We're bidding on the national rail operator's framework tender for welding robots in its wagon and bogie depots, about 400 a year. It's a six-axis arm on its own low stand, for welding and for handling parts between jigs. It has to carry 20 kg and reach 1.9 m from its column axis to the tool face. Allow for a load whose centre sits up to 150 mm in front of the tool face and 100 mm off its axis. The tool face is ISO 9409-1-50-4-M6. Jigs stand on both sides, so it must swing through at least 270 degrees, at 90 deg/s or better, and come back to a taught point within 0.1 mm.

The depots will move it with a fork truck (100 x 40 mm forks) and fix it with M16 floor anchors. Keep arm and stand under 360 kg and the stand within 650 x 850 mm. Supply is three-phase 380 V, 6.5 kVA. The control cabinet is a separate job. It works indoors, IP40 overall and IP54 at the wrist because of grinding dust. The tender calls up ISO 10218-1: if the control fails at full speed with full load, the three big axes must still be stopped mechanically. Parts damaged in doing that may be replaced.

The tender scores price and upkeep. Depot fitters must be able to change any motor without splitting the arm at a joint, and the axes must remember their positions through a power cut and through routine upkeep. Aim for €12,000 for the arm and stand, without the cabinet.

The designer's answer:

**What 20 kg does at 1.9 m**

The hardest case is the arm stretched level. I put the shoulder axis (J2) 180 mm ahead of the column axis (J1), then 770 mm of lower arm. The forearm is 790 mm long with a 150 mm rise at the elbow, so 804 mm from J3 to the wrist centre, and the tool face is 150 mm further. The sum is 1,904 mm. A load at the brief's limit sits √(300² + 100²) = 316 mm from the wrist centre.

With estimated link masses, J2 holds 38 kg at 0.35 m, 27 at 0.77, 13 at 1.17, 7 at 1.62 and 20 at 1.89: 98.4 kg m, or 965 N m. A spring or gas balancer would relieve it, but it adds wear parts and takes room behind the shoulder. A 141:1 reducer rated at 1,000 N m does without one. At 80% efficiency the motor gives 965 / (141 x 0.8) = 8.6 N m of its 9.55.

The 35 N m left over decides the materials. It equals 4.6 kg at the elbow, so elbow housing, forearm, belt cover and wrist body are cast in aluminium A356. Base, turret and lower arm are ductile iron, where mass costs J2 less or nothing and stiffness helps.

The other joints, worked the same way:
- J1 carries no weight in its turning direction. Bringing about 170 kg m² to 110 deg/s in 0.3 s takes some 1,100 N m, plus the rotor's share; the peak is 2,450.
- J3 needs about 330 N m of 412.
- J4 and J5 each need about 66 N m, of 98 and 76.
- J6 needs 20 kg x 0.1 m x 9.81 = 20 N m of 39.

**One arm, carried on one side**

A parallel linkage would keep the elbow's motor down at the shoulder, but its rods and bearings add upkeep and limit how far the elbow can fold. I choose a plain serial arm. A forked lower arm would be stiffer, but it would shut the J2 and J3 motors in. With the arm on one side, each motor lies on its axis in an open cup opposite. It comes out with its input gear after two plugs and four screws. The elbow brings the forearm back to the centre plane.

Price settles the drives. Hollow actuators with built-in motors would be neat and costly. I use ordinary keyed servo motors, the same 3 kW unit at J1, J2 and J3. J1 and J4 need open centres for cables, so their motors stand 118 and 72 mm beside the axis and drive hollow reducers through spur gears. J1's total ratio is 96/22 x 36.75 = 160, which gives 110 deg/s at 2,940 rpm.

J1 to J4 have cycloidal reducers, specified at 1 arcmin. J5 and J6 have strain-wave units of 2.5 and 1.5 kg, because they sit furthest out. Driving J6 from the elbow would need shafts and bevel gears through the forearm. A 1.7 kg motor on the wrist costs 1.7 x 9.81 x 1.6 = 27 N m at J2, already counted, and is much simpler. The J5 motor lies crosswise in the forearm, 140 mm behind its joint, with a toothed belt between.

**Castings for 400 a year**

Welded links would need many fitted plates and just as much boring. Die-casting tools for parts this size don't pay back at 400 a year. Sand casting does, so the seven castings have 1.2 degrees of draft and mostly 3 mm of machining stock. The bores of each reducer's seat are cut in one set-up.

The lower arm is a hollow box, 130 x 86 mm at its waist, with walls of about 6 mm. The static moment there is about 530 N m on a section modulus of 86 cm³, or 6 MPa. In normal work stiffness governs it, not strength; a crash at J2's stop, with some 15 kN m beside the hand hole, has to be worked out. Hand holes in its far wall let the core out, give access to the reducer screws and admit the cables.

At each reducer's output a round pilot centres the next link, and a diamond pin sets only its angle. A round pin would fight the pilot over the tolerance between them. The pins are pressed into bare links on the bench, so no press force passes a bearing.

Plates, arm covers and cable holders are laser-cut steel; the wrist cap is aluminium. The stand is box tube between two plates. Its top isn't machined after welding, so the base is shimmed.

**Cables through the moving joints**

Twelve motor cables and an earth lead rise through a 50 mm pipe in J1 and fill about 27% of its section. Eight cables and the earth lead go on, looping round the shoulder; the cables continue inside the lower arm to the elbow. There the J5 and J6 circuits end in sockets. Four 6 mm leads go on through a 28 mm sleeve in J4, where they twist most, so they can be changed without the harness; J5's pair belongs to its motor. The J6 pair makes its last loop at the J5 axis, where the wrist's swing hardly changes its length.

Cells in the base would keep turn counters alive through a power cut, but not with an encoder lead unplugged. So the encoders count turns without a battery, which costs more. A small lid beside the base's connectors gives access to the harness clamp and the earth screw.

**Running into the stops**

J2 at 146 deg/s, stretched and loaded, carries about 0.5 x 131 x 2.55² = 425 J, plus some 75 J in its rotor. Polyurethane buffers 20 mm thick take this, with an estimated 80 kN at the end. J1 has a steel pin meeting a horn on the base. J2 and J3 have steel blocks let into the lower arm by a 40 x 20 mm tenon. Less its corners and two screw holes, that is sheared at about 80,000 / 640 = 125 MPa. Bolts alone would have to hold that by friction. But the tenon's end presses on its seat with 80,000 / (20 x 7) = 571 MPa, and ductile iron yields at some 250 to 370, so the tenon must be deeper or wider. At their set peak the drives themselves push with at most 2,500 / 0.127 = 19.7 kN. J2's motor could give 3 x 9.55 x 141 x 0.8 = 3,230 N m, and those of J1 and J3 could pass their peaks too, so the cabinet must keep these limits even if the control fails, or the stops must take more. A failed control may keep the drive pushing, adding up to 19,700 x 0.02 = 394 J, and the arm's weight up to 965 x 0.02 / 0.127 = 152 J. That makes 1,050 J and, as the check below shows, at least 116 kN, or 181 MPa in the tenon. Mild steel yields in shear at about 136 MPa, so the blocks, like J1's pin, are of quenched and tempered 42CrMo4. The buffer presses 16 mm off the arm's face, so it also tips J2's block, with at least 116 x 16 = 1,860 N m. The block's two M8 screws, 29 and 11 mm from the tenon's edge, yield at about 40 x (29 + 11) = 1,600 N m. Block screws, tenon seats, lugs and end force must still be worked out for 1,050 J, and J1's pin, boss and horn for some 730 J (0.5 x 170 x 1.92² = 313 in the arm, about 55 in the rotor and 2,450 / 0.134 x 0.02 = 366 from the drive).

**Building and servicing it**

The turret gets its J1 reducer, goes onto the base and is bolted from below; then the base goes onto the stand. The J1 motor, J2 reducer, lower arm and J2 motor follow. Elbow and forearm with wrist are built on benches. The harness goes in last, already wired to its connector plate, and split grommets and half covers close round it. J1 to J4 and J6 have a grease inlet and outlet, J5 has none, and each joint has holes for a pin or gauge that resets its zero.

**Check against the brief**

- 20 kg at the stated offset: to be tested. On estimated masses, without the cables, J2 holds 965 of 1,000 N m. This is the tightest margin, so the links must be weighed. The tilting loads on the reducers' bearings, about 1,150 N m at rest at J1, must be confirmed with their supplier.
- Reach: met, 1,904 mm.
- Swing and speed: met, 310 degrees at 110 deg/s.
- Return within 0.1 mm: to be tested. One arcmin at J1 is 0.55 mm at the tool, so points must be approached from the same side.
- Tool face: met for threads, dowel hole, recess and rim. The flange is 88 mm across to cover the J6 output, and steps down to the standard's 63 mm for the last 8 mm. The heads of the J6 output screws reach into that rim's circle, so they are sunk 1 mm below its foot. Their counterbores notch the rim 2.25 mm deep at eight places, and leave two thirds of it to centre a tool.
- Forks: their size is met, as each pocket is 106 x 47 mm clear beside the screw heads. The balance on them, with the arm folded back, is to be tested.
- Mass: 320 kg estimated, to be weighed.
- Stand and anchors: sizes met, 550 x 740 mm with eight 18 mm holes. The anchors' hold isn't shown, and has to be worked out for the 15 kN m or more of a crash at J2.
- Supply: to be tested with the cabinet. The motors are 400 V types, to be run from 380 V, and their ratings add up to 10.6 kW, so the cabinet must limit their sum.
- IP40: missed. The cable pipe's top is open round the cables, so a 1 mm wire can enter. It needs a seal that lets the cables twist through J1's 310 degrees, which has to be worked out. The base has no drains, as they would let a wire in too; what falls on its deck runs off the edge.
- Wrist IP54: missed as drawn. O-rings and flange sealant close the fixed joints, but no seal is specified where the J5 and J6 outputs turn. Those need seals, and then a test.
- Mechanical stops and ISO 10218-1: missed. The tenon seats yield below 80 kN. Lugs, block screws and J1's pin, boss and horn are drawn for it, and all have to be worked out for a drive that keeps pushing; then the stops must be tested. At 1,050 J the force at J2's stop is at least 80 x √(1,050 / 500) = 116 kN. Nearly all of it presses on J2's own bearings, and it tilts J1's with 116 x 0.127 = 15 kN m or more; their supplier must confirm both. After a crash, buffer, pin or block is changed (the pin only with the turret lifted off), and the pin's boss, the lugs and the tenon seats are inspected. J4 to J6 have no hard stops.
- Motor change without splitting a joint: met for J1 and J4 to J6. The J2 and J3 motors come out the same way, but the need is missed there, because the arm may drop. The brakes are in the motors, so the arm must be propped first, and the J5 motor also needs its belt removed and its leads drawn back through J4. J4 to J6 can swing too, so the tool is taken off and the wrist hung straight down before their motors come out. A prop can slip, so J2 and J3 each need a bolted lock, for 965 and 330 N m. Its seats on the castings, and the angles at which it can hold, have to be worked out.
- Position memory: met for power cuts and lead changes, missed for belt changes. The encoders keep count with their leads unplugged. Before J5's belt comes off, J5 is set to zero with the forearm level, so that the wrist hangs straight down, and the zeroing gauge is put in its two holes. The brake then holds the motor's pulley, and the gauge is meant to hold the driven one through the reducer. To lose a tooth, that pulley would have to turn by half of one, 7.5 degrees. This is only 7.5 / 80 = 0.09 degrees at J5. The gauge can swivel on its upright pins, and with some 0.04 mm of play in holes 8 mm deep each can tilt by 0.04 / 8 rad = 0.29 degrees. So the driven pulley needs a lock of its own. After a torn belt or a change of motor, the axis must be zeroed again.
- €12,000: not costed. Three equal motors, sand castings, laser-cut plate and the lack of a balancer serve it; the encoders without batteries don't.

**An arm that may drop or overrun its stops**

The joint locks, the stronger stops, the lock of J5's pulley and the seals of cable pipe and wrist are not in the model below. All of them hold up its release, the joint locks and the stops first.

design.py (build123d, millimetres) builds the pieces and their assembly, and ends with product, the parts list, where each made piece names the folder of its shop programs. Part 1 of 4:

FILE: design.py
"""Six-axis welding and handling arm: 20 kg payload, 1.9 m reach, on its plinth."""
import math
from functools import cache
from typing import NamedTuple

from build123d import *


# ---------------------------------------------------------------- axes; the arm points to -x
PLINTH_H = 120
SHOULDER_X, SHOULDER_Z = -180, 380      # J2, from the middle of the base face
ARM_L = 770                             # J2 to J3
ELBOW_RISE = 150                        # J3 to the J4 line
FOREARM_L = 790                         # J3 to J5, along the J4 line
FLANGE_L = 150                          # J5 to the tool face
RANGE = {1: [-155, 155], 2: [-140, 65], 3: [-75, 110], 4: [-180, 180], 5: [-25, 205], 6: [-360, 360]}
PAYLOAD = 20                            # kg
OVERTRAVEL = 1.5                        # from the end of a range to the hard stop

# ---------------------------------------------------------------- shop sizes
DRAFT, STOCK = 1.2, 3                   # of all castings
SHEET, THIN_SHEET, BEND_K = 2.66, 1.9, 0.38         # bends have an inside radius of one thickness
PLAY = 0.04                             # off a pilot's diameter
LEAD = 0.8                              # lead-in chamfer of a seat
CORD, GROOVE_W, GROOVE_H = 2.5, 3.175, 1.9          # O-rings and their grooves
THIN_CORD, THIN_GLAND = 1.5, 1.15                   # round the pilot of the J6 motor
PITCH = {3: 0.5, 4: 0.7, 5: 0.8, 6: 1, 8: 1.25, 10: 1.5, 12: 1.75}
TAP_DRILL = {3: 2.5, 4: 3.3, 5: 4.2, 6: 5, 8: 6.8, 10: 8.5, 12: 10.2}
CLEAR = {3: 3.4, 4: 4.5, 5: 5.5, 6: 6.6, 8: 9, 10: 11, 12: 13.5}
HEAD = {3: 5.5, 4: 7, 5: 8.5, 6: 10, 8: 13, 10: 16, 12: 18}     # ISO 4762
SOCKET = {3: 2.5, 4: 3, 5: 4, 6: 5, 8: 6, 10: 8, 12: 10}
SUNK_HEAD, COUNTERSINK = 2.24, {4: 9, 5: 11.3, 6: 13.5}         # ISO 10642
WASHER = {5: (5.3, 10, 1), 6: (6.4, 12, 1.6)}                   # ISO 7089
DOWEL_D, DOWEL_SHANK, DOWEL_HEAD, DOWEL_LAND = 6, 9, 7.5, 1.5   # diamond pins: a pilot centres each link, and its pin only sets the angle
DOWEL_PRESS, DOWEL_HOLE = 0.02, 8       # the shank is p6 in an H7 hole; depth of the hole that takes the head
ZERO_DEPTH = 8                          # of the reamed holes for the pins of the zeroing gauge
POINT = 140                             # of the drills on the mill
JIG_POINT = 118                         # of the drills in a jig

# The six sides of a piece. On each, heights count outward, toward the tool or the screw's head.
UP, DOWN = Plane.XY, Plane((0, 0, 0), (1, 0, 0), (0, 0, -1))
NEAR, FAR = Plane.XZ, Plane((0, 0, 0), (1, 0, 0), (0, 1, 0))
REAR, FRONT = Plane.YZ, Plane((0, 0, 0), (0, 1, 0), (-1, 0, 0))


def polar(r, angle):
    return r * math.cos(math.radians(angle)), r * math.sin(math.radians(angle))


def circle_of(count, d, start=0, at=(0, 0)):
    """A bolt circle."""
    return [(at[0] + x, at[1] + y) for x, y in (polar(d / 2, start + 360 * k / count) for k in range(count))]


def corners(x, y, at=(0, 0)):
    return [(at[0] + sx * x, at[1] + sy * y) for sx, sy in ((1, 1), (-1, 1), (-1, -1), (1, -1))]


def in_threes(d, step):
    """Nine bolts in the three gaps between a reducer's crank gears."""
    return [polar(d / 2, gap + k * step) for gap in (60, 180, 300) for k in (-1, 0, 1)]


# ---------------------------------------------------------------- bought drives
class Motor(NamedTuple):
    """AC servo with brake and absolute encoder. Its flange face is z = 0, its shaft points to -z, its sockets to +x."""
    frame: float
    flange_t: float
    length: float
    cap_d: float
    cap_l: float
    pilot: float
    pilot_h: float
    pcd: float
    bolt: int
    shaft: float
    shaft_l: float
    key: float
    keyway: float       # depth of the DIN 6885 keyway in a hub
    end_screw: int
    torque: float       # rated, N m; the peak is three times that
    kg: float
    rotor_d: float      # at the air gap
    stator_d: float
    stator_z: tuple     # over its end windings
    brake_z: tuple

    @property
    def bolts(self):
        return circle_of(4, self.pcd, 45)

    @property
    def shoulder(self):
        return self.pilot_h + 2


LARGE = Motor(120, 12, 140, 64, 47, 110, 5, 145, 8, 22, 50, 6, 2.8, 6, 9.55, 10.5, 74, 110, (16, 98), (100, 124))
MEDIUM = Motor(80, 8, 78, 68, 54, 70, 3, 90, 6, 19, 40, 6, 2.8, 5, 2.39, 3.1, 48, 70, (9, 55), (56, 68))
SMALL = Motor(60, 7, 106, 0, 32, 50, 3, 70, 5, 14, 30, 5, 2.3, 5, 1.27, 1.7, 33, 53, (13, 73), (75, 93))
CAPPED = SMALL._replace(cap_d=54)       # the J5 motor has an eight-sided encoder cap
FLUTE_END = {LARGE: 104, MEDIUM: 64}    # of the cooling flutes, above the flange
ROTOR_RIM, ROTOR_WEB = 8, 12            # the large rotor is a rim on a web
POWER_SOCKET = {LARGE: (26, 96), MEDIUM: (18, 62), SMALL: (0, 92), CAPPED: (0, 92)}         # thread, and height above the flange; 0: a lead
SIGNAL_SOCKET = {LARGE: (18, 168), MEDIUM: (18, 114), SMALL: (0, 122), CAPPED: (0, 116)}
SOCKET_H, SOCKET_THREAD_L, CAP_FOOT = 8, 10, 8
ELL_Y, ELL_H = (12, -12), 8             # the leads of the J6 motor leave toward its flange, so far out
PLUG_KNEE, PLUG_REACH = 2.1, 1.7        # of a right-angle plug, in thread diameters
COUPLER, COUPLER_D, COUPLER_BACK, COUPLER_THREAD_L, COUPLER_NUT_H, STRAIGHT_PLUG_L = 12, 16, 14, 16, 3, 40     # M12 panel sockets and plugs (IEC 61076-2) of J5 and J6


class Reducer(NamedTuple):
    """Its case seats on z = 0, with the pilot below and the output above"""
    ratio: float
    pilot: float
    pilot_l: float
    flange: float
    flange_t: float
    nose: float
    out: float
    out_z: float
    bolt: int
    bolts: list
    out_bolt: int
    out_bolts: list
    dowel_r: float
    kg: float
    hollow: float = 0
    crank_teeth: int = 0

    def __hash__(self):
        return hash(self.flange)

    @property
    def dowel(self):
        return [(-self.dowel_r, 0)]


R1 = Reducer(36.75, 202, 8, 240, 50, 50, 170, 60, 8, circle_of(10, 222, 18), 12, circle_of(9, 140), -50, 18.5, hollow=64)
R2 = Reducer(141, 179, 25, 208, 20, 32, 156, 42, 8, circle_of(16, 193, 11.25), 10, in_threes(124, 18), 36, 13, crank_teeth=63)
R3 = Reducer(101, 136, 25, 159, 20, 32, 124, 42, 6, circle_of(16, 148, 11.25), 8, in_threes(96, 19), 32, 6.3, crank_teeth=45)
R4 = Reducer(27, 112, 16, 147, 14, 29, 100, 43, 6, circle_of(8, 134, 22.5), 8, circle_of(6, 70, 30), 35, 4.6, hollow=38)
R5 = Reducer(80, 105, 14, 132, 12, 12, 80, 24, 5, circle_of(12, 120, 15), 6, circle_of(8, 60, 22.5), 15, 2.5)
R6 = Reducer(50, 88, 6, 108, 10, 22, 80, 28, 5, circle_of(8, 98, 22.5), 5, circle_of(8, 68, 22.5), 12, 1.5)
R1_GRIP = 30                            # under the heads of the J1 case screws, which are sunk
R1_PORT, R1_PORT_D, R1_FACE_RING = (-14, 44), 6, 108            # old grease leaves J1 through its carrier, inside the O-ring
RING_PINS = 40                          # of the J2 and J3 reducers


class Stage(NamedTuple):
    """The spur pair ahead of a reducer"""
    motor: Motor
    module: float
    pinion: int
    wheel: int
    width: float
    seat: float         # of the wheel, below the reducer's seat
    hub: float          # bore of the wheel
    boss: float         # that sets the hub's bearing
    bolt: int
    bolt_count: int
    pcd: float
    pinion_l: float
    pinion_hub: float
    sunk: float         # recess for the end washer

    @property
    def centres(self):
        return self.module * (self.pinion + self.wheel) / 2

    @property
    def ratio(self):
        return self.wheel / self.pinion

    @property
    def bolts(self):
        return circle_of(self.bolt_count, self.pcd, 180 / self.bolt_count)

    @property
    def room(self):
        return self.module * (self.pinion + 2) + 3


S1 = Stage(LARGE, 2, 22, 96, 16, 21, 80, 3, 6, 6, 104, 44, 34, 0)
S4 = Stage(MEDIUM, 1.5, 28, 68, 13, 24, 45, 3, 5, 6, 66, 46, 32, 9)
S6 = Stage(SMALL, 1, 37, 59, 10, 15, 16, 0, 4, 4, 30, 42, 24, 9)
PINION_OVER = 2                         # a pinion is so much wider than its wheel
BACKLASH = 0.07                         # off the teeth of each gear
WASHER_T, WASHER_OVER = 3, 7            # end washer of a motor shaft
SUN_MODULE, SUN_TEETH, SUN_W = 1, 18, 14            # input gear of J2 and J3
SUN_HUB, SUN_HUB_L, SUN_BORE_L, SUN_NECK, SUN_L = 36, 39, 32, 15, 71
J1_BEARING, J4_BEARING = (80, 100, 10), (45, 58, 7)             # 61816 and 61809
SEAT_PLAY = 0.02                        # an H7 seat: the outer ring, whose load stands still, slides in
INPUT_BEARING, STUB_BEARING = (20, 32, 7), (8, 22, 7)           # 61804 and 608, on the input shafts of J5 and J6
J1_SEAL, J4_SEAL, ROLL_SEAL = (60, 80, 8), (35, 47, 7), (100, 120, 8)       # DIN 3760
BELT_PITCH, BELT_TEETH, BELT_W, BELT_T, PULLEY_TEETH, PULLEY_W = 5, 80, 9, 2, 24, 15    # HTD 400-5M-9
PULLEY_D = PULLEY_TEETH * BELT_PITCH / math.pi - 1.14
BELT_CENTRES = (BELT_TEETH - PULLEY_TEETH) * BELT_PITCH / 2

# ---------------------------------------------------------------- plinth
PLINTH_L, PLINTH_W, PLINTH_TOP_T = 550, 640, 19.05              # the top is too wide to be skimmed after welding, so the base is shimmed
PLINTH_FOOT_W, PLINTH_FOOT_T = 740, 9.53
POST, RAIL_H, TUBE_WALL = 38.1, 25.4, 3
POST_L = PLINTH_H - PLINTH_TOP_T - PLINTH_FOOT_T
POSTS = corners((PLINTH_L - POST) / 2, (PLINTH_W - POST) / 2)
WELD_GAP = 0.5
LONG_RAIL, SHORT_RAIL = PLINTH_W - 2 * (POST + WELD_GAP), PLINTH_L - 2 * (POST + WELD_GAP)
ANCHOR_D, ANCHORS = 18, corners(225, 345) + corners(75, 345)    # M16 floor anchors

# ---------------------------------------------------------------- base; heights from the base face
FOOT_L, FOOT_W, FOOT_T, FOOT_CORNER = 408, 480, 22, 50
FOOT_BOLTS, FOOT_BOLT, FOOT_SEAT = corners(130, 214) + corners(173, 164), 12, 10
CONE_FOOT_R, CONE_TOP_R, DECK_Z, DECK_UNDER_Z, BASE_WALL = 151, 135, 78, 50, 12
RIB_T, RIB_R, RIB_ANGLES, RIB_WEB_R = 15, 212, (30, 150, 210, 330), 192
PAD_X, PAD_Y, PAD_WEB, PAD_NOTCH_Y = 85, 202, 21, 150           # the two forks that carry the fork pockets
BOX_X, BOX_Y, BOX_Z, BOX_FRONT_R = 233, 80, 118, 151
DECK_D, STEP_R, STEP_Z = 248, 127, 92                           # the deck is faced under the J1 reducer; behind it the box begins with a step
J1_OUTLET_Y, J1_OUTLET_Z = PAD_NOTCH_Y - 0.8, 60                # the grease outlet, in the notch of the far fork
FORK_W, FORK_H, FORK_L, FORK_WALL, FORK_Z = 120.65, 57.15, 180, 5, 39                 # 106 clear beside the screw heads, for a 100 x 40 fork (ISO 2328)
FORK_BOLTS, FORK_BOLT, FORK_ACCESS_D, FORK_EYE_D = corners(74, 9, (0, 61)), 8, 15, 10
BUTTON_D, BUTTON_H, BUTTON_KEY = 14, 4.4, 5                     # ISO 7380 M8
PLATE_W, PLATE_H, PLATE_T, PLATE_Z = 154, 114, 4.76, 59         # connector plate
PLATE_SCREWS = corners(72, 36) + [(0, 52), (0, -52)]
INLETS, INLET_CUT, INLET_FLANGE, INLET_HOLES = (-46, -2), (35, 65), (43, 93), (16, 41.5)     # size 10B housings
HATCH_AT, HATCH, LID, LID_SCREWS = 43.5, (42, 90), (46, 112), [(0, 50.5), (0, -50.5)]     # beside the connectors
EARTH_X, EARTH_AT, LUG_T = 178, (52, 82), 1.6                   # earth boss, reached through the hatch
CLAMP_X, CLAMP_Y, CLAMP_T = 140, -5, 4.76                       # presses the harness onto the floor of the box
CLAMP_SIZE, CLAMP_JAW, CLAMP_SCREWS, CLAMP_TRAVEL = (-36, 68, 53.5), (51, 34), [(35, 45), (59, 45)], 3      # its screws, too, lie behind the hatch
PIPE_D, PIPE_BORE, PIPE_FLANGE, PIPE_FLANGE_T, PIPE_L = 60, 50, 88, 4, 150
PIPE_SCREWS, PIPE_RING_Z = circle_of(4, 76, 45), 10
PIPE_SEAT, PIPE_SEAT_L, PIPE_LEAD = 62, 18, 2                   # wider than the seal's track, which passes through it

# ---------------------------------------------------------------- hard stops
# Each takes its drive's peak, 20 kN at most, without slip. Lugs, tenon seats, block screws and J1's pin, boss and horn are drawn for a crash of 500 J, which crushes the buffer with some 80 kN;
# a drive that keeps pushing makes it 1,050 J, or 730 J at J1, for which they are still to be worked out. After a crash, buffer, pin or block is changed.
BUFFER_W, BUFFER_H, BUFFER_T = 22, 24, 20
HORN_Z, HORN_BACK_X = 126, 168                                  # the horn on the base that the pin of J1 meets from either side
STOP_L, STOP_W, STOP_H, STOP_SEAT, STOP_SLOT = 42, 22.225, 34.925, 26, (16, 7)      # the blocks on the lower arm
STOP_BOLT, STOP_SCREWS = 8, [(-9, 0), (9, 0)]
TENON_L, TENON_W, TENON_R, TENON_DEPTH, TENON_GAP = 40, 20, 5, 7, 0.5       # each is let into the arm
RAMP_Y, RAMP_ROOT, RAMP_TIP = 40, 10, 12                        # the lugs that the blocks meet
RAMP_TOP_Y, RAMP_L = {2: 76, 3: 71}, {2: 48, 3: 34}

# ---------------------------------------------------------------- turret; heights from the base face
J1_SEAT_Z = 130
RING_R, RING_Z, SKIRT_R, SKIRT_Z, HUB_R, HUB_Z = 126, 178, 122, 128.5, 94, 199
GEAR_ROOM_Z = J1_SEAT_Z + S1.seat + S1.width + S1.boss
BULGE_R, SHELF, SHELF_T, SHELF_Z = 35, 132, 16, 200
PEG_X, PEG_R, PEG_Z = -134, 12, 106     # the stop pin of J1
PEG_BOSS_R, PEG_BOSS_Z = 18, 180
PEG_FLANK_X, PEG_FLANK_Y = 26, 38       # from the pin to where the flanks of its boss end, inside the ring
PEG_SHANK, PEG_SHANK_L = 20, 40
EAR_AT, EAR_W, EAR_Z = (0, 134), 20, 146        # a pin through this ear into the base sets the zero of J1
CUP_R, CUP_WALL, CUP_RIM_Y, CUP_FLOOR_Y, WEB_Y = 111, 9, -68, -12, 44
CUP_BOSS_R = 113                        # round the J2 reducer, inside the neck
CUP_FEET = [(80, -213), (228, -213), (228, -185)]               # where the cup's walls land on the ring, from J2
FADE_TOP, FADE_FOOT_Y = 15, -24                                 # from this height the rear wall narrows to its foot on the hub
INNER_WEB_T, INNER_WEB_X = 10, -38                              # a second web, under the cup's floor, makes the neck a box
BACK_Y, ARM_Y = 62, 65                  # far face of turret and elbow, and the lower arm's hub faces
SEAT_Y, MOTOR_Y = 30, -25               # of the J2 and J3 reducers and motors
MOTOR_PAD = 126
GREASE_ROOM_D = 130                     # at most: it stays inside the motor's screws
WEB_HOLE, WEB_HOLE_D = (146, -135), 44  # from J2
HOLDER_D, HOLDER_TAIL, HOLDER_SCREWS = 62, 58, [(-48, -10), (-48, 10)]      # cable holder
WEB_HOLDER_TURN, HOLDER_GAP = -35, 11                           # the cables are laid in through the gap
SKIRT_STOCK = 5
GREASE_SPOTS = [(-15, -72), (25, -68), (-15, 76), (25, 74)]     # grease goes in at the near pair while the far pair vents, and leaves at the base
J2_OUTLET_ANGLE = 35                    # of the grease
OUTLET_Y = -1.5                         # of the grease of J2 and J3
SCALE_L, SCALE_W, SCALE_T, SCALE_TICKS, SCALE_STEP = 34, 10, 0.91, 11, 2.5
J2_SCALE_X = -108
GROMMET, SMALL_GROMMET, GROMMET_LIP = (34, 42, 47), (12.5, 16, 20), 3   # bore, hole and lip

# ---------------------------------------------------------------- lower arm; from J2
ARM_FOOT_R, ARM_TOP_R, WAIST_W, WAIST_Z = 105, 82, 130, 465
ARM_NEAR_Y, ARM_PARTING_Y, ARM_FAR_Y, ARM_WALL, ARM_SEAT_Y = 80, 120, 166, 6, 92
ARM_STOPS, STOP_BOSS_Y = (127, ARM_L - 101), 102
SHOULDER_WINDOW, ELBOW_WINDOW = (72, 160), (57, -140)           # radius and tail
WINDOW_TAIL_W, COVER_LAP, COVER_SCREWS, COVER_SPLIT = 20, 15, 8, 0.4
GAUGE_Y, GAUGE_STEP = 72, 6
ARM_EARTH_Z = -38

# ---------------------------------------------------------------- elbow housing; from J3
ELBOW_R, ELBOW_ROOM_R = 87, 81
ELBOW_NECK = [(-44, 125), (-106, 125), (-109, 90)]
ELBOW_RIM = [(-58, -85), (0, -57), (95, -33)]                   # x, y of the cup's slanted rim
ELBOW_POCKET, ELBOW_POCKET_Y = [(-99, 84), (-87, 36), (-70, 62), (-70, 84)], -62
NECK_ROOM, NECK_FLOOR_Y = [(-93, 72), (-85, 42), (-58, 68), (-30, 84), (-10, 90), (-44, 113), (-55, 113), (-55, 84)], -52
BARREL_R, BARREL_X, BARREL_BACK_X, BARREL_HUB_R, BARREL_HUB_X = 88, -125, -70, 62, -42
J4_SEAT_X, J4_MOTOR_X, J4_PAD, J4_PAD_T, J4_BULGE_R, J4_BULGE_X = -102, -28, 88, 13, 30, -90
HOLDER_LUG = [(16, 80), (54, 60), (90, 92), (90, 124), (44, 124)]
STOP_RIB = [*HOLDER_LUG[:3], (-16, 104)]                                    # carries the rear stop lug into the reducer's seat and the neck
HOLDER_X, HOLDER_AT, HOLDER_LUG_SCREWS = 42, (90, 168), [(56, 113), (80, 113)]      # its flange, and its grommet, which is 35 clear of the lower arm at the top of J3's range
SOCKET_STEP = 12                        # the four sockets on that flange, from the J4 line
J3_ZERO_Y = 24
J4_OUTLET_X, J4_OUTLET_D = -118.5, 18   # grease leaves J4 in front of the reducer
J4_SCALE_X, EYE_X, EYE_D, EYE_H = -112, -88, 22, 95
SEAL_RING_D, SEAL_RING_T, SEAL_RING_SPIGOT, SEAL_RING_SCREWS = 168, 16, 2.5, circle_of(8, 158, 22.5)
SEAL_RING_PLAY = 0.15                   # in a milled bore
ADAPTER_D, ADAPTER_T, ADAPTER_X, ADAPTER_RECESS = 152, 16, -158, 3
SLEEVE_D, SLEEVE_BORE, SLEEVE_COLLAR, SLEEVE_COLLAR_T, SLEEVE_L = 35, 28, 42, 3, 124

# ---------------------------------------------------------------- forearm; from the wrist centre
ROOT_X, ROOT_T, ROOT_FILLET = FOREARM_L + ADAPTER_X, 13, 8
ROOT_BOLTS, ROOT_SEAT_D = circle_of(12, 132, 15), 118
ROOT_PILOT, ROOT_PILOT_H, ROOT_DOWEL = 94, 4, [(66, 0)]
TUBE_R, TUBE_WALL_T = 50, 6
HEAD_ROW = (-53, 80, 61, 2.8)           # near side, far side, half height and fullness at the wrist end
FAR_FLARE, HIGH_FLARE = (320, 170), (260, 110)                  # where the tube grows to it
SCOOP = [(224, -56), (170, -27, 90), (138, -6, 90), (108, 24, 60), (84, 57, 45)]
SCOOP_LIP = (130, 78, 44)               # middle and half axes of the oval that blunts its edge
CHEEK_R, CHEEK_Y, CHEEK_BACK_Y, CHEEK_CLEAR_D = 72, 60, 89, 146
CASE_R, CASE_X, CASE_BLEND = 43, 172, 70                        # the belt case
PLATE_Y, BAY_X, BAY_R, WINDOW_X = 62, (86, 194), 31.5, (107, 173)
BELT_WAY_R, BELT_WAY_Y = 24, 76         # the belt runs between the two ribs that carry the cheek
JACK_X, JACK_ROOM = 76, 14              # the wall that the jack screw bears on, and room for its spanner
MOTOR_PLATE_L, MOTOR_PLATE_T, MOTOR_PLATE_SCREWS, SLOT_L, SLOT_WASHER_T = 100, 6.35, corners(40, 21), 4, WASHER[5][2]
PULLEY_Y, COVER_H, COVER_WALL, COVER_RIM, COVER_SEAT, COVER_STOCK = 77, 9, 4, 17, 4.5, 2
BELT_COVER_SCREWS = [polar(63, a) for a in (60, 120, 180, 240, 300)] + corners(28, 36.5, (140, 0)) + [(206, 0)]
INNER_WALL_Y, J5_ZERO_Y = 52, (26, 67)
CLIP_X, CLIP_Z, CLIP_W, CLIP_SCREWS, LOOP_Y = 89, 24, 26, [(100, 8), (100, 34)], -1     # holds the J6 cables where their loop begins

# ---------------------------------------------------------------- wrist; from the wrist centre
WRIST_R, WRIST_Y, WRIST_BACK_Y, WRIST_SEAT_Y = 49, 16, 39, 24
HOUSING_R, HOUSING_Z, J6_SEAT_Z = 58, -68, -99
J6_MOTOR_Z, J6_PAD, J6_PAD_T, J6_BULGE_R, J6_BULGE_Z = -38, 66, 12, 25, -92
CAP_Z, CAP_T, CAP_SCREWS = -10, THIN_SHEET, [(-40, 2), (40, 2)]
TRAY_Z, TRAY_X, TRAY_Y, TRAY_SOCKET_X = CAP_Z + 0.5, (-13, 32, 53), (-15, -71), 42      # the cap's lower edge is folded out, to hold the J6 cables and sockets
J6_RING_D, J6_RING_T, J6_RING_GAP = 114, 22.5, 0.3              # the ring bears on the reducer's flange, clear of the housing
J6_RING_THREAD, J6_ZERO_Z = 13, 10
J6_OUTLET_Z = -80                       # of the grease
TOOL_D, TOOL_T, TOOL_SEAT = 88, 27, 14                          # the heads of the J6 output screws lie below the foot of the rim
ISO_PCD, ISO_RECESS, ISO_RECESS_H, ISO_RIM, ISO_RIM_H = 50, 31.5, 6, 63, 8                 # ISO 9409-1-50-4-M6


# ================================================================ sketches and solids that recur
def outline(points):
    """A polygon; a third number rounds that corner."""
    face = Face(Wire.make_polygon([p[:2] for p in points]))
    for x, y, r in (p for p in points if len(p) == 3):
        face = face.fillet_2d(r, [face.vertices().sort_by_distance((x, y, 0))[0]])
    return face if face.normal_at().Z > 0 else -face


def oblong(x0, x1, y0, y1, r=0):
    return outline([(*p, r) if r else p for p in ((x0, y0), (x1, y0), (x1, y1), (x0, y1))])


def teardrop(r, points):
    """A circle, drawn out by two tangents to the points, which run anticlockwise."""
    swing = lambda p: math.degrees(math.acos(r / math.hypot(*p[:2])))
    bearing = lambda p: math.degrees(math.atan2(p[1], p[0]))
    a, b = bearing(points[0]) - swing(points[0]), bearing(points[-1]) + swing(points[-1])
    straight = Wire.make_polygon([polar(r, a), *(p[:2] for p in points), polar(r, b)], close=False)
    face = Face(Wire([*straight.edges(), Edge.make_three_point_arc(polar(r, b), polar(r, b + (a - b) % 360 / 2), polar(r, a))]))
    for x, y, blend in (p for p in points if len(p) == 3):
        face = face.fillet_2d(blend, [face.vertices().sort_by_distance((x, y, 0))[0]])
    return face


def turned(profile, on=UP, at=(0, 0)):
    """A solid of revolution through (radius, height) corners."""
    return on.location * Pos(*at) * Solid.revolve(Plane.XZ * outline(profile), 360, Axis.Z)


def rod(d, z0, z1, on=UP, at=(0, 0)):
    return on.location * Pos(*at, min(z0, z1)) * Solid.make_cylinder(d / 2, abs(z1 - z0))


def tube(bore, d, z0, z1):
    return turned([(bore / 2, z0), (d / 2, z0), (d / 2, z1), (bore / 2, z1)])


def prism(sketch, z0, z1, on=UP):
    return Solid.extrude(on.offset(z0) * sketch, on.z_dir * (z1 - z0))


def drawn(sketch, below, above, on=UP):
    """A prism with draft, widest at its parting plane."""
    with BuildPart() as p:
        for height in (above, below):
            if height:
                extrude(on * sketch, height, taper=DRAFT) if height > 0 else extrude(-(on * sketch), -height, taper=DRAFT)
    return p.part


def cut(*solids):
    add(list(solids), mode=Mode.SUBTRACT)


def level(part, axis, height):
    """The edges that lie in one plane across that axis."""
    k = [Axis.X, Axis.Y, Axis.Z].index(axis)
    return [e for e in part.edges() if all(abs(tuple(e @ t)[k] - height) < 1e-3 for t in (0, 0.3, 0.7))]


@cache
def gear(module, teeth):
    """Involute teeth at 20 degrees, the first on +x."""
    pitch = module * teeth / 2
    base, root, tip = pitch * math.cos(math.radians(20)), pitch - 1.25 * module, pitch + module
    involute = lambda r: math.tan(a := math.acos(min(base / r, 1))) - a
    half = lambda r: math.degrees((math.pi / 2 - BACKLASH / module) / teeth + involute(pitch) - involute(r))
    knee = root + 0.3 * module
    flank = [(r, half(r)) for r in (knee + (tip - knee) * k / 4 for k in range(5))]
    foot, step, edges = half(knee) + math.degrees(0.25 * module / root), 360 / teeth, []
    for a in (k * step for k in range(teeth)):
        for side in (-1, 1):
            edges.append(Edge.make_spline([Vector(polar(r, a + side * t)) for r, t in flank]))
            edges.append(Edge.make_line(polar(root, a + side * foot), polar(knee, a + side * half(knee))))
        edges.append(Edge.make_three_point_arc(*(polar(tip, a + k * half(tip)) for k in (-1, 0, 1))))
        edges.append(Edge.make_line(polar(root, a + foot), polar(root, a + step - foot)))
    face = Face(Wire(edges))
    return face if face.normal_at().Z > 0 else -face


# ================================================================ machined features
class Bore(NamedTuple):
    """A round seat or spot face."""
    name: str
    d: float
    top: float
    floor: float
    at: tuple = (0, 0)
    lead: float = 0

    def solids(self, point):
        r, mouth = self.d / 2, self.d / 2 + self.lead
        wall = [(r, self.top - self.lead), (mouth, self.top)] if self.lead else []
        return [turned([(0, self.floor), (r, self.floor), *wall, (mouth, self.top + 1), (0, self.top + 1)], at=self.at)]


class LeadIn(NamedTuple):
    """A 30 degree mouth that takes an O-ring into a bore."""
    name: str
    d: float
    top: float
    floor: float
    at: tuple = (0, 0)

    def solids(self, point):
        mouth = self.d / 2 + (self.top - self.floor) * math.tan(math.radians(30))
        return [turned([(0, self.floor), (self.d / 2, self.floor), (mouth, self.top), (0, self.top)], at=self.at)]


class Groove(NamedTuple):
    """For an O-ring in a face; d is its middle."""
    name: str
    d: float
    top: float
    floor: float
    at: tuple = (0, 0)

    def solids(self, point):
        return [Pos(*self.at) * tube(self.d - GROOVE_W, self.d + GROOVE_W, self.floor, self.top + 1)]


class Pocket(NamedTuple):
    """A rectangle with round corners; where it runs off the piece it is a flat or a step."""
    name: str
    x: tuple
    y: tuple
    top: float
    floor: float
    r: float = 0

    def solids(self, point):
        return [prism(oblong(*self.x, *self.y, self.r), self.floor, self.top + 1)]


class Holes(NamedTuple):
    """kind: drill, ream, tap, or sink for a flat counterbore. depth is that of the full size."""
    name: str
    kind: str
    d: float
    spots: list
    top: float
    depth: float
    countersink: float = 0

    @property
    def drill(self):
        return {"tap": TAP_DRILL.get(self.d), "ream": round(self.d - (0.1 if self.d < 13 else 0.5), 1)}.get(self.kind, self.d)

    @property
    def drilled(self):
        return self.depth + {"tap": 1.6 * PITCH.get(self.d, 0), "ream": 1}.get(self.kind, 0)

    def solids(self, point):
        cone = 0 if self.kind == "sink" else self.drill / 2 / math.tan(math.radians(point / 2))
        end = self.top - self.drilled
        full = end if self.kind == "ream" and point == JIG_POINT else self.top - self.depth
        pilot = [(self.drill / 2, z) for z in sorted({end, full}) if self.drill < self.d]
        mouth = [(self.d / 2, self.top - (self.countersink - self.d) / 2), (self.countersink / 2 + 1, self.top + 1)] if self.countersink else [(self.d / 2, self.top + 1)]
        profile = [(0, end - cone), *pilot, (self.d / 2, full), *mouth, (0, self.top + 1)]
        return [turned(profile, at=spot) for spot in self.spots]


class Side(NamedTuple):
    """What is machined from one side of a piece: on the mill, or in a drill jig."""
    plane: Plane
    features: list
    jig: bool = False


def machine(*sides):
    for side in sides:
        for feature in side.features:
            cut(*(side.plane.location * s for s in feature.solids(JIG_POINT if side.jig else POINT)))


def moved(plane, *origin):
    return Plane(origin, plane.x_dir, plane.z_dir)


def turn_about(points, angle, at=(0, 0)):
    c, s = polar(1, angle)
    return [(at[0] + c * x - s * y, at[1] + s * x + c * y) for x, y in points]


def flipped(points):
    """The same places, seen from the other side."""
    return [(x, -y) for x, y in points]


def core_in(bores, plane, print_l=30):
    """A sand core that leaves stock in a stack of bores, with its print outside the first."""
    profile, top = [], bores[0].top + print_l
    for bore in bores:
        profile += [(bore.d / 2 - STOCK, top), (bore.d / 2 - STOCK, bore.floor + STOCK)]
        top = bore.floor + STOCK
    return turned([(0, profile[0][1]), *profile, (0, top)], plane)


def motor_seat(m, face, at=(0, 0)):
    """Pilot, O-ring groove and tapped holes for a motor whose flange lies at that height."""
    floor = face - m.pilot_h - 0.2
    return [Bore("motor pilot", m.pilot, face, floor, at, 0.5),
            Groove("motor O-ring groove", motor_ring(m) + CORD, floor, floor + 0.2 - GROOVE_H, at),
            Holes("motor screws", "tap", m.bolt, circle_of(4, m.pcd, 45, at), face, 2 * m.bolt + 4)]


def motor_ring(m):
    return m.pilot - 13


def grease_outlet(plane, size, outside, inside):
    """A plug's thread in a wall, and the passage on to the grease room"""
    depth = 1.5 * size
    return Side(plane, [Holes("grease plug", "tap", size, [(0, 0)], outside, depth),
                        Holes("passage", "drill", TAP_DRILL[size], [(0, 0)], outside - depth, outside - depth - inside + 2)], jig=True)


def zero_hole(plane, top, at=(0, 0), depth=ZERO_DEPTH):
    """One of the two holes, on either side of a joint, that the zeroing gauge bridges"""
    return Side(plane, [Holes("zeroing hole", "ream", DOWEL_D, [at], top, depth)], jig=True)


RAMP_FACE = STOP_L / 2 + BUFFER_T
# For each end of J2 and J3: the way that the stop block runs, and its bearing from the cup when it touches the buffer.
STOP_ENDS = {j: [(side, bearing + side * OVERTRAVEL) for side, bearing in zip((-1, 1), ends)]
             for j, ends in ((2, [90 - end for end in RANGE[2][::-1]]), (3, [end - 90 for end in RANGE[3]]))}
STOP_R = {2: ARM_STOPS[0], 3: ARM_L - ARM_STOPS[1]}


def stop_lugs(j, cup_r, on):
    """The two lugs that the block meets square on, with the sand under them."""
    root, tip = cup_r - RAMP_ROOT, STOP_R[j] + BUFFER_W / 2 + 2
    ramp = lambda side: outline([(root, side * RAMP_FACE), (tip, side * RAMP_FACE), (tip, side * (RAMP_FACE + RAMP_TIP), 4), (root, side * (RAMP_FACE + RAMP_L[j]))])
    return [drawn(ramp(side).rotate(Axis.Z, bearing), -RAMP_TOP_Y[j], 0, on) for side, bearing in STOP_ENDS[j]]


def at_the_back(solids):
    """What lies beside the lower arm, where its stop blocks run."""
    return [solid & rod(1000, RAMP_Y, ARM_NEAR_Y, FAR, (SHOULDER_X / 2, -SHOULDER_Z / 2)) for solid in solids]


def link_seat(r, face, seat):
    """The recess and dowel hole by which a link sits on a reducer's output."""
    return [Bore("output recess", r.out, face, seat, lead=LEAD), Holes("dowel", "ream", DOWEL_D, r.dowel, seat, DOWEL_SHANK)]


# ================================================================ base
HORN_BEARING, HORN_FACE = 180 - RANGE[1][1] - OVERTRAVEL, PEG_R + BUFFER_T       # of the pin when it touches a buffer, and from there to the horn
BASE_SIDES = {
    "under": Side(DOWN, [
        Pocket("base face", (-FOOT_L / 2 - 5, BOX_X + 5), (-FOOT_W / 2 - 5, FOOT_W / 2 + 5), STOCK, 0),
        Bore("seat of the carrier screws", R1.out - 4, STOCK - DECK_UNDER_Z, -DECK_UNDER_Z),
        LeadIn("mouth of the cable pipe bore", PIPE_SEAT, -DECK_UNDER_Z, -DECK_UNDER_Z - PIPE_LEAD),
        Holes("cable pipe screws", "tap", 4, PIPE_SCREWS, -DECK_UNDER_Z, 10),
        Holes("foot bolts", "drill", CLEAR[FOOT_BOLT], FOOT_BOLTS, 0, FOOT_SEAT + 0.5)]),
    "top": Side(UP, [
        Bore("deck", DECK_D, DECK_Z + STOCK, DECK_Z), *link_seat(R1, DECK_Z, J1_SEAT_Z - R1.out_z),
        Bore("cable pipe bore", PIPE_SEAT, J1_SEAT_Z - R1.out_z, DECK_UNDER_Z - 1),
        *(Pocket("fork pocket seat", (-PAD_X - 15, PAD_X + 15), sorted((s * PAD_Y, s * (PAD_Y + 20))), DECK_Z, FORK_Z) for s in (1, -1)),
        Holes("carrier screws", "drill", CLEAR[R1.out_bolt], R1.out_bolts, J1_SEAT_Z - R1.out_z, 21),
        Holes("grease way", "drill", R1_PORT_D, [R1_PORT], J1_SEAT_Z - R1.out_z, J1_SEAT_Z - R1.out_z - J1_OUTLET_Z)]),
    "foot": Side(UP, [Holes("heads of the foot bolts", "sink", 22, FOOT_BOLTS, FOOT_T, FOOT_T - FOOT_SEAT)]),
    "outlet": grease_outlet(moved(FAR, R1_PORT[0], 0, J1_OUTLET_Z), 12, J1_OUTLET_Y, R1_PORT[1]),
    "zero": zero_hole(UP, DECK_Z, EAR_AT, 12),
    "near": Side(NEAR, [Holes("fork pocket", "tap", FORK_BOLT, FORK_BOLTS, PAD_Y, 18)], jig=True),
    "far": Side(FAR, [Holes("fork pocket", "tap", FORK_BOLT, flipped(FORK_BOLTS), PAD_Y, 18)], jig=True),
    "box": Side(REAR, [Holes("earth screw", "tap", 6, [EARTH_AT], EARTH_X, 13),
                       Holes("cable clamp", "tap", 5, turn_about(CLAMP_SCREWS, 0, (CLAMP_Y, BASE_WALL)), CLAMP_X, 12)], jig=True),
    "rear": Side(moved(REAR, 0, 0, PLATE_Z), [Holes("connector plate", "tap", 4, PLATE_SCREWS, BOX_X, 10)], jig=True)}


@cache
def base_body():
    """The outside of the base. The connector box runs on as a core print."""
    x, y, top = FOOT_L / 2, FOOT_W / 2, UP.offset(FOOT_T - 1)
    with BuildPart() as foot:
        add(drawn(outline([(sx * a, sy * b, 12) for sx, sy in corners(1, 1) for a, b in ((x, y - FOOT_CORNER), (x - FOOT_CORNER, y))[::sx * sy]]), 0, FOOT_T + STOCK, UP.offset(-STOCK)))
        fillet(level(foot.part, Axis.Z, FOOT_T), 2)
    with BuildPart() as ribs:
        add([drawn(oblong(CONE_TOP_R - 20, RIB_R + 5, -RIB_T / 2, RIB_T / 2), 0, DECK_Z, top).rotate(Axis.Z, a) for a in RIB_ANGLES])
        add(drawn(outline([(0, 0), polar(RIB_WEB_R, RIB_ANGLES[-1]), polar(RIB_WEB_R, RIB_ANGLES[0])]), 0, DECK_Z, top))     # no thin sand between rib and box
        add(turned([(0, FOOT_T - 1), (RIB_R, FOOT_T - 1), (CONE_TOP_R - 4, DECK_Z - 1), (0, DECK_Z - 1)]), mode=Mode.INTERSECT)
    with BuildPart() as forks:
        end, gap = PAD_Y + STOCK, PAD_X - PAD_WEB
        half = [(PAD_X, end, 2), (gap, end, 2), (gap, PAD_NOTCH_Y, 6), (-gap, PAD_NOTCH_Y, 6), (-gap, end, 2), (-PAD_X, end, 2)]
        add(drawn(outline(half + [(-a, -b, r) for a, b, r in half]), 0, DECK_Z - FOOT_T + 1, top))
    with BuildPart() as box:
        add(drawn(oblong(100, BOX_X + 30, -BOX_Y, BOX_Y), 0, BOX_Z + STOCK, UP.offset(-STOCK)))
        fillet(level(box.part, Axis.Z, BOX_Z), 2)
        cut(turned([(0, STEP_Z), (BOX_FRONT_R, STEP_Z), (BOX_FRONT_R + 14, BOX_Z + 1), (0, BOX_Z + 1)]))
        flank = turn_about([(STEP_R - 12, -HORN_FACE), (BOX_FRONT_R + 2, -HORN_FACE)], HORN_BEARING)
        flank += [(HORN_BACK_X, flank[-1][1], 5)]
        add(drawn(outline([(x, -y, *r) for x, y, *r in flank] + flank[::-1]), 0, HORN_Z - DECK_Z, UP.offset(DECK_Z)))
        cut(turned([(0, DECK_Z), (STEP_R, DECK_Z), (STEP_R + 1.2, HORN_Z + 1), (0, HORN_Z + 1)]))
    with BuildPart() as p:
        add(foot.part)
        add(turned([(0, FOOT_T - 1), (CONE_FOOT_R + 12, FOOT_T - 1), (CONE_FOOT_R, FOOT_T + 1, 8), (CONE_TOP_R, DECK_Z, 4), (0, DECK_Z)]))
        add([ribs.part, forks.part, box.part])
        add(turned([(0, DECK_Z - 1), (DECK_D / 2 - 0.5, DECK_Z - 1), (DECK_D / 2 - 1, DECK_Z + STOCK), (0, DECK_Z + STOCK)]))
    return p.part


@cache
def base_cores():
    """The room under the deck, the cable way and the connector box"""
    roof, wide = DECK_UNDER_Z - STOCK, BOX_Y - BASE_WALL - 1
    with BuildPart() as p:
        add(turned([(0, -30), (CONE_FOOT_R - 17, -30), (CONE_FOOT_R - 14, -STOCK), (CONE_FOOT_R - 14, FOOT_T), (CONE_TOP_R - 5, roof, 6),
                    (R1.out / 2 + 4, roof), (PIPE_SEAT / 2 - STOCK, roof), (PIPE_SEAT / 2 - STOCK, DECK_Z + STOCK), (0, DECK_Z + STOCK)]))
        front = BOX_FRONT_R + BASE_WALL + 2
        way = [(100, BASE_WALL), (BOX_X + 5, BASE_WALL), (BOX_X + 5, BOX_Z - BASE_WALL), (front + 8, BOX_Z - BASE_WALL, 6), (front - 4, roof + 22, 10), (CONE_TOP_R - 2, roof + 20, 8), (CONE_TOP_R - 14, roof - 2), (100, roof - 2)]
        add(prism(outline(way), -wide, wide, NEAR))
        cut(rod(20, BOX_FRONT_R, EARTH_X, REAR, EARTH_AT), prism(oblong(CLAMP_Y + CLAMP_SCREWS[0][0] - 10, BOX_Y - 4, roof + 2, DECK_Z, 4), R1.out / 2, CLAMP_X, REAR))
        add(base_body() & prism(oblong(BOX_X, BOX_X + 50, -100, 100), -10, BOX_Z + 10))
    return [p.part]


def make_base():
    with BuildPart() as p:
        add(base_body())
        cut(*base_cores())
        machine(*BASE_SIDES.values())
    return p.part


# ================================================================ turret
J2_NEAR, J2_FAR = moved(NEAR, SHOULDER_X, 0, SHOULDER_Z), moved(FAR, SHOULDER_X, 0, SHOULDER_Z)
J1_MOTOR_AT = (S1.centres, 0)
J1_BORES = [Bore("reducer pilot and gear room", R1.pilot, -J1_SEAT_Z, -GEAR_ROOM_Z, lead=LEAD),
            Bore("bearing seat", J1_BEARING[1] + SEAT_PLAY, -GEAR_ROOM_Z, -GEAR_ROOM_Z - J1_BEARING[2], lead=0.5),
            Bore("seal seat", J1_SEAL[1], -GEAR_ROOM_Z - J1_BEARING[2] - 2, -GEAR_ROOM_Z - J1_BEARING[2] - 3 - J1_SEAL[2], lead=0.5),
            Bore("pipe way", PIPE_D + 4, -GEAR_ROOM_Z - J1_BEARING[2] - 3 - J1_SEAL[2], -HUB_Z - 1)]


def shoulder_bores(r):
    """The seat of the J2 or J3 reducer, from the far side."""
    return [Bore("flange room", r.flange + 1, BACK_Y, SEAT_Y), Bore("reducer pilot", r.pilot, SEAT_Y, SEAT_Y - r.pilot_l - 1, lead=LEAD),
            Bore("grease room", min(r.pilot - 36, GREASE_ROOM_D), SEAT_Y - r.pilot_l - 1, -8), Bore("input gear way", 60, -8, MOTOR_Y - 1)]


WEB_HOLDER_SCREWS = turn_about(HOLDER_SCREWS, WEB_HOLDER_TURN, WEB_HOLE)
TURRET_SIDES = {
    "shelf holes": Side(UP, [Holes("grease plugs", "tap", 8, GREASE_SPOTS, HUB_Z, HUB_Z - GEAR_ROOM_Z + 6)], jig=True),
    "web holes": Side(J2_FAR, [Holes("cable holder", "tap", 6, flipped(WEB_HOLDER_SCREWS), BACK_Y, BACK_Y - WEB_Y + 3)], jig=True),
    "zero": zero_hole(DOWN, -SKIRT_Z, flipped([EAR_AT])[0], EAR_Z - SKIRT_Z + 2),
    "outlet": grease_outlet(moved(REAR.rotated((0, -J2_OUTLET_ANGLE, 0)), SHOULDER_X, OUTLET_Y, SHOULDER_Z), 8, CUP_R, shoulder_bores(R2)[2].d / 2 - STOCK),
    "top": Side(UP, [
        Pocket("motor shelf", (S1.centres - SHELF / 2 - 2, S1.centres + SHELF / 2 + 2), (-SHELF / 2 - 2, SHELF / 2 + 2), SHELF_Z + STOCK + 2, SHELF_Z),
        *motor_seat(LARGE, SHELF_Z, J1_MOTOR_AT),
        Bore("pinion room", S1.room, SHELF_Z - LARGE.pilot_h, J1_SEAT_Z + R1.pilot_l, J1_MOTOR_AT)]),
    "under": Side(DOWN, [
        Pocket("skirt", (PEG_X - PEG_BOSS_R - 2, S1.centres + BULGE_R + 2), (-EAR_AT[1] - EAR_W / 2 - 2, RING_R + 2), SKIRT_STOCK - SKIRT_Z, -SKIRT_Z),
        Holes("stop pin", "ream", PEG_SHANK, [(PEG_X, 0)], -SKIRT_Z, PEG_SHANK_L + 1),
        Bore("reducer seat", 2 * SKIRT_R, -SKIRT_Z, -J1_SEAT_Z), *J1_BORES[:2],
        Bore("relief for the inner ring", J1_BEARING[1] - 8, J1_BORES[1].floor, J1_BORES[2].top), *J1_BORES[2:],
        Holes("reducer screws", "tap", R1.bolt, R1.bolts, -J1_SEAT_Z, 18)]),
    "far": Side(J2_FAR, [
        *shoulder_bores(R2)[:2], Holes("reducer screws", "tap", R2.bolt, R2.bolts, SEAT_Y, 18),
        Pocket("flat for the scale", (J2_SCALE_X - 20, J2_SCALE_X), (-35, 35), BACK_Y, BACK_Y - SCALE_W - 2)]),
    "near": Side(J2_NEAR, [Bore("motor pad", MOTOR_PAD + 48, STOCK - MOTOR_Y, -MOTOR_Y), *motor_seat(LARGE, -MOTOR_Y)])}

@cache
def turret_ring():
    """Gear housing of J1, with the pinion's bulge, the motor shelf and the boss of the stop pin."""
    low = SKIRT_Z - SKIRT_STOCK
    with BuildPart() as boss:
        add(prism(Pos(PEG_X, 0) * teardrop(PEG_BOSS_R, [(PEG_FLANK_X, -PEG_FLANK_Y), (PEG_FLANK_X, PEG_FLANK_Y)]), low, HUB_Z))
        add(turned([(0, low), (-2 * PEG_X, low), (-2 * PEG_X, 2 * PEG_BOSS_Z - HUB_Z), (0, HUB_Z)]), mode=Mode.INTERSECT)
        fillet(boss.faces().sort_by(Axis.Z)[-1].edges().sort_by(Axis.X)[:-1], 6)
    with BuildPart() as ring:
        add(turned([(0, low), (RING_R, low), (RING_R, RING_Z - 3, 5), (HUB_R + 2, RING_Z + 5, 5), (HUB_R - 2, HUB_Z + 2, 6), (0, HUB_Z + 2)]))
        add(rod(2 * BULGE_R, low, SHELF_Z - 2, at=J1_MOTOR_AT))
        add(boss.part)
        add(drawn(oblong(-200, 200, low, HUB_Z), -140, 140, NEAR), mode=Mode.INTERSECT)
    with BuildPart() as shelf:
        left, right = S1.centres - SHELF / 2, S1.centres + SHELF / 2
        add(drawn(oblong(left, right, SHELF_Z - SHELF_T - 1, SHELF_Z + STOCK + 1), -SHELF / 2, SHELF / 2, NEAR))
        add(rod(2 * RING_R - 1, RING_Z - 8, SHELF_Z - 4) & drawn(oblong(left, right, RING_Z - 10, SHELF_Z), -SHELF / 2, SHELF / 2, NEAR))
        add(prism(oblong(left - 1, right + 1, -SHELF / 2, SHELF / 2, 14), RING_Z - 10, SHELF_Z + 10), mode=Mode.INTERSECT)
    with BuildPart() as p:
        add([ring.part, shelf.part])
        add(drawn(oblong(-EAR_W / 2, EAR_W / 2, low + 2.6, EAR_Z, 3), RING_R - 6 - EAR_AT[1] - EAR_W / 2, 0, NEAR.offset(6 - RING_R)))
    return p.part


@cache
def turret_shoulder():
    with BuildPart() as p:
        add(drawn(teardrop(CUP_R, CUP_FEET), -BACK_Y, -CUP_RIM_Y, J2_NEAR))
        fillet(level(p.part, Axis.Y, CUP_RIM_Y), 4)
    return p.part


@cache
def turret_bay():
    """The open cup round the J2 motor, running on as a core print."""
    feet = [(CUP_FEET[0][0] + 7, CUP_FEET[0][1] + 6), (CUP_FEET[1][0] - 8, CUP_FEET[1][1] + 6), (CUP_FEET[2][0] - 8, CUP_FEET[2][1] - 4)]
    return drawn(teardrop(CUP_R - CUP_WALL, feet), -WEB_Y, 25 - CUP_RIM_Y, J2_NEAR)


def turret_lugs():
    return stop_lugs(2, CUP_R, J2_NEAR)


@cache
def turret_body():
    with BuildPart() as p:
        add([turret_ring(), turret_shoulder(), *at_the_back(turret_lugs())])
    return p.part


@cache
def turret_cores():
    with BuildPart() as bay:
        add(turret_bay())
        fade = outline([(CUP_RIM_Y - 1, SHOULDER_Z + FADE_TOP), (FADE_FOOT_Y, HUB_Z), (FADE_FOOT_Y, RING_Z - 10), (CUP_RIM_Y - 1, RING_Z - 10)])
        add(turret_shoulder() & prism(fade, SHOULDER_X + 80, 60, REAR))
        cut(prism(oblong(SHOULDER_X - CUP_R, INNER_WEB_X, RING_Z - 20, SHOULDER_Z), -CUP_FLOOR_Y - INNER_WEB_T, -CUP_FLOOR_Y, NEAR))
        add(rod(WEB_HOLE_D, -BACK_Y, 0, J2_NEAR, WEB_HOLE))
        cut(turret_ring(), turned([(0, -BACK_Y), (CUP_BOSS_R, -BACK_Y), (CUP_BOSS_R, -CUP_FLOOR_Y, 6), (0, -CUP_FLOOR_Y)], J2_NEAR))
        cut(prism(oblong(-MOTOR_PAD / 2, MOTOR_PAD / 2, -MOTOR_PAD / 2, MOTOR_PAD / 2, 14), 0, STOCK - MOTOR_Y, J2_NEAR))
    through = [*shoulder_bores(R2)[:3], shoulder_bores(R2)[3]._replace(floor=MOTOR_Y - 2 * STOCK)]
    return [bay.part, core_in(through, J2_FAR), core_in(J1_BORES[:3], DOWN)]


def make_turret():
    with BuildPart() as p:
        add(turret_body())
        cut(*turret_cores())
        machine(*TURRET_SIDES.values())
    return p.part


# ================================================================ lower arm
def waisted(inset=0):
    """The arm's outline: two hubs, and hollow flanks from each to the waist."""
    edges, half = [], WAIST_W / 2
    for r, z, way in ((ARM_FOOT_R, 0, -1), (ARM_TOP_R, ARM_L, 1)):
        flank = (half ** 2 + (WAIST_Z - z) ** 2 - r ** 2) / (2 * (r - half))
        ends = [Vector(0, z) + Vector(side * (half + flank), WAIST_Z - z).normalized() * (r - inset) for side in (1, -1)]
        edges += [Edge.make_tangent_arc((side * (half - inset), WAIST_Z), (0, way), end) for side, end in zip((1, -1), ends)]
        edges.append(Edge.make_three_point_arc(ends[0], (0, z + way * (r - inset)), ends[1]))
    face = Face(Wire(edges))
    return face if face.normal_at().Z > 0 else -face


def window(size, lap=0):
    """A hand hole in the arm's far wall, or what lies round it"""
    r, tail = size
    way = 1 if tail > 0 else -1
    return teardrop(r + lap, [(way * s * (WINDOW_TAIL_W + lap), tail + way * lap, 12 + lap) for s in (1, -1)])


def window_screws(size):
    edge = window(size, COVER_LAP / 2).outer_wire()
    start = edge.param_at_point((0, -math.copysign(size[0] + COVER_LAP / 2, size[1])))
    return [(round(p.X, 1), round(p.Y, 1)) for p in (edge @ ((start + (k + 0.5) / COVER_SCREWS) % 1) for k in range(COVER_SCREWS))]


ARM_HUBS = [(R2, 0, ARM_FOOT_R, SHOULDER_WINDOW), (R3, ARM_L, ARM_TOP_R, ELBOW_WINDOW)]
OUTPUT_Y = SEAT_Y + R2.out_z
ARM_STOP_HOLES = [(x, z) for z in ARM_STOPS for x, _ in STOP_SCREWS]
ARM_SIDES = {
    "stops": Side(NEAR, [Holes("stop blocks", "tap", STOP_BOLT, ARM_STOP_HOLES, -ARM_NEAR_Y, STOP_BOSS_Y - ARM_NEAR_Y + 3)], jig=True),
    "stop seats": Side(NEAR, [Pocket("seat of a stop block", (-TENON_L / 2, TENON_L / 2), (z - TENON_W / 2, z + TENON_W / 2), -ARM_NEAR_Y, -ARM_NEAR_Y - TENON_DEPTH, TENON_R) for z in ARM_STOPS]),
    "zero": zero_hole(moved(REAR, 0, GAUGE_Y, ARM_L), ARM_TOP_R - 1.5),
    "near": Side(NEAR, [f for r, z, hub, _ in ARM_HUBS for f in (
        Bore("hub face", 2 * hub + 2, STOCK - ARM_Y, -ARM_Y, (0, z)),
        Bore("output recess", r.out, -ARM_Y, -OUTPUT_Y, (0, z), LEAD),
        Holes("dowel", "ream", DOWEL_D, turn_about(r.dowel, 0, (0, z)), -OUTPUT_Y, DOWEL_SHANK),
        Holes("carrier screws", "drill", CLEAR[r.out_bolt], turn_about(r.out_bolts, 0, (0, z)), -OUTPUT_Y, ARM_SEAT_Y - OUTPUT_Y + STOCK + 1),
        Holes("grease plug", "tap", 8, [(r.dowel_r, z)], -OUTPUT_Y, ARM_SEAT_Y - OUTPUT_Y + STOCK + 3))]),
    "far": Side(FAR, [f for r, z, _, size in ARM_HUBS for f in (
        Bore("seat of the carrier screws", 2 * size[0] - 2, ARM_SEAT_Y + STOCK, ARM_SEAT_Y, (0, -z)),
        Holes("cover screws", "tap", 4, flipped(turn_about(window_screws(size), 0, (0, z))), ARM_FAR_Y, ARM_WALL + 2))]),
    "earth": Side(FAR, [Holes("earth screw", "tap", 6, [(0, -ARM_EARTH_Z)], ARM_SEAT_Y, 12)], jig=True),
    **{f"gauge {z}": Side(moved(FRONT, 0, GAUGE_Y, z), [Holes("holes of the zeroing gauge", "tap", 5, [(0, -GAUGE_STEP), (0, GAUGE_STEP)], hub - 2, 7)], jig=True) for _, z, hub, _ in ARM_HUBS}}


@cache
def arm_body():
    with BuildPart() as p:
        add(drawn(waisted(), ARM_PARTING_Y - ARM_FAR_Y, ARM_PARTING_Y - ARM_NEAR_Y, NEAR.offset(-ARM_PARTING_Y)))
        fillet(level(p.part, Axis.Y, ARM_FAR_Y), 9)
        fillet(level(p.part, Axis.Y, ARM_NEAR_Y), 6)
        for _, z, hub, _ in ARM_HUBS:
            add(turned([(0, -ARM_NEAR_Y - 10), (hub - 1.5, -ARM_NEAR_Y - 10), (hub - 2.2, STOCK - ARM_Y), (0, STOCK - ARM_Y)], NEAR, (0, z)))
    return p.part


@cache
def arm_cores():
    """The hollow of the arm, with a print through each hand hole"""
    with BuildPart() as p:
        add(prism(waisted(ARM_WALL + 1), ARM_WALL - ARM_FAR_Y, -ARM_NEAR_Y - ARM_WALL, NEAR))
        fillet(level(p.part, Axis.Y, ARM_NEAR_Y + ARM_WALL) + level(p.part, Axis.Y, ARM_FAR_Y - ARM_WALL), 4)
        for (_, z, hub, size), stop in zip(ARM_HUBS, ARM_STOPS):
            cut(turned([(0, ARM_NEAR_Y), (size[0] + 12, ARM_NEAR_Y), (size[0] + 2, ARM_SEAT_Y + STOCK), (0, ARM_SEAT_Y + STOCK)], FAR, (0, -z)))
            way = math.copysign(1, stop - z)
            boss = oblong(-TENON_L / 2 - 10, TENON_L / 2 + 10, *sorted((z + way * (size[0] + 4), stop + way * (TENON_W / 2 + 7))), 8)
            cut(prism(boss, -ARM_NEAR_Y, -STOP_BOSS_Y, NEAR))
            add(drawn(Pos(0, z) * window(size), -ARM_WALL - 26, 0, NEAR.offset(ARM_WALL + 1 - ARM_FAR_Y)))
    return [p.part]


def make_lower_arm():
    with BuildPart() as p:
        add(arm_body())
        cut(*arm_cores())
        machine(*ARM_SIDES.values())
    return p.part


# ================================================================ elbow housing
J4_FRONT, J4_REAR = moved(FRONT, 0, 0, ELBOW_RISE), moved(REAR, 0, 0, ELBOW_RISE)
J4_MOTOR_AT = (-S4.centres, 0)
J4_ROOM = -J4_SEAT_X - S4.seat - S4.width - S4.boss
J4_BORES = [Bore("flange room", R4.flange + 1, -BARREL_X, -J4_SEAT_X, lead=0.5),
            Bore("reducer pilot and gear room", R4.pilot, -J4_SEAT_X, J4_ROOM, lead=LEAD),
            Bore("bearing seat", J4_BEARING[1] + SEAT_PLAY, J4_ROOM, J4_ROOM - J4_BEARING[2], lead=0.5),
            Bore("relief for the inner ring", J4_BEARING[1] - 5, J4_ROOM - J4_BEARING[2], J4_ROOM - J4_BEARING[2] - 1),
            Bore("seal seat", J4_SEAL[1], J4_ROOM - J4_BEARING[2] - 1, J4_ROOM - J4_BEARING[2] - 1 - J4_SEAL[2], lead=0.5),
            Bore("sleeve way", SLEEVE_D + 3, J4_ROOM - J4_BEARING[2] - 1 - J4_SEAL[2], -BARREL_HUB_X - 2)]
J4_PLUG_X = -70
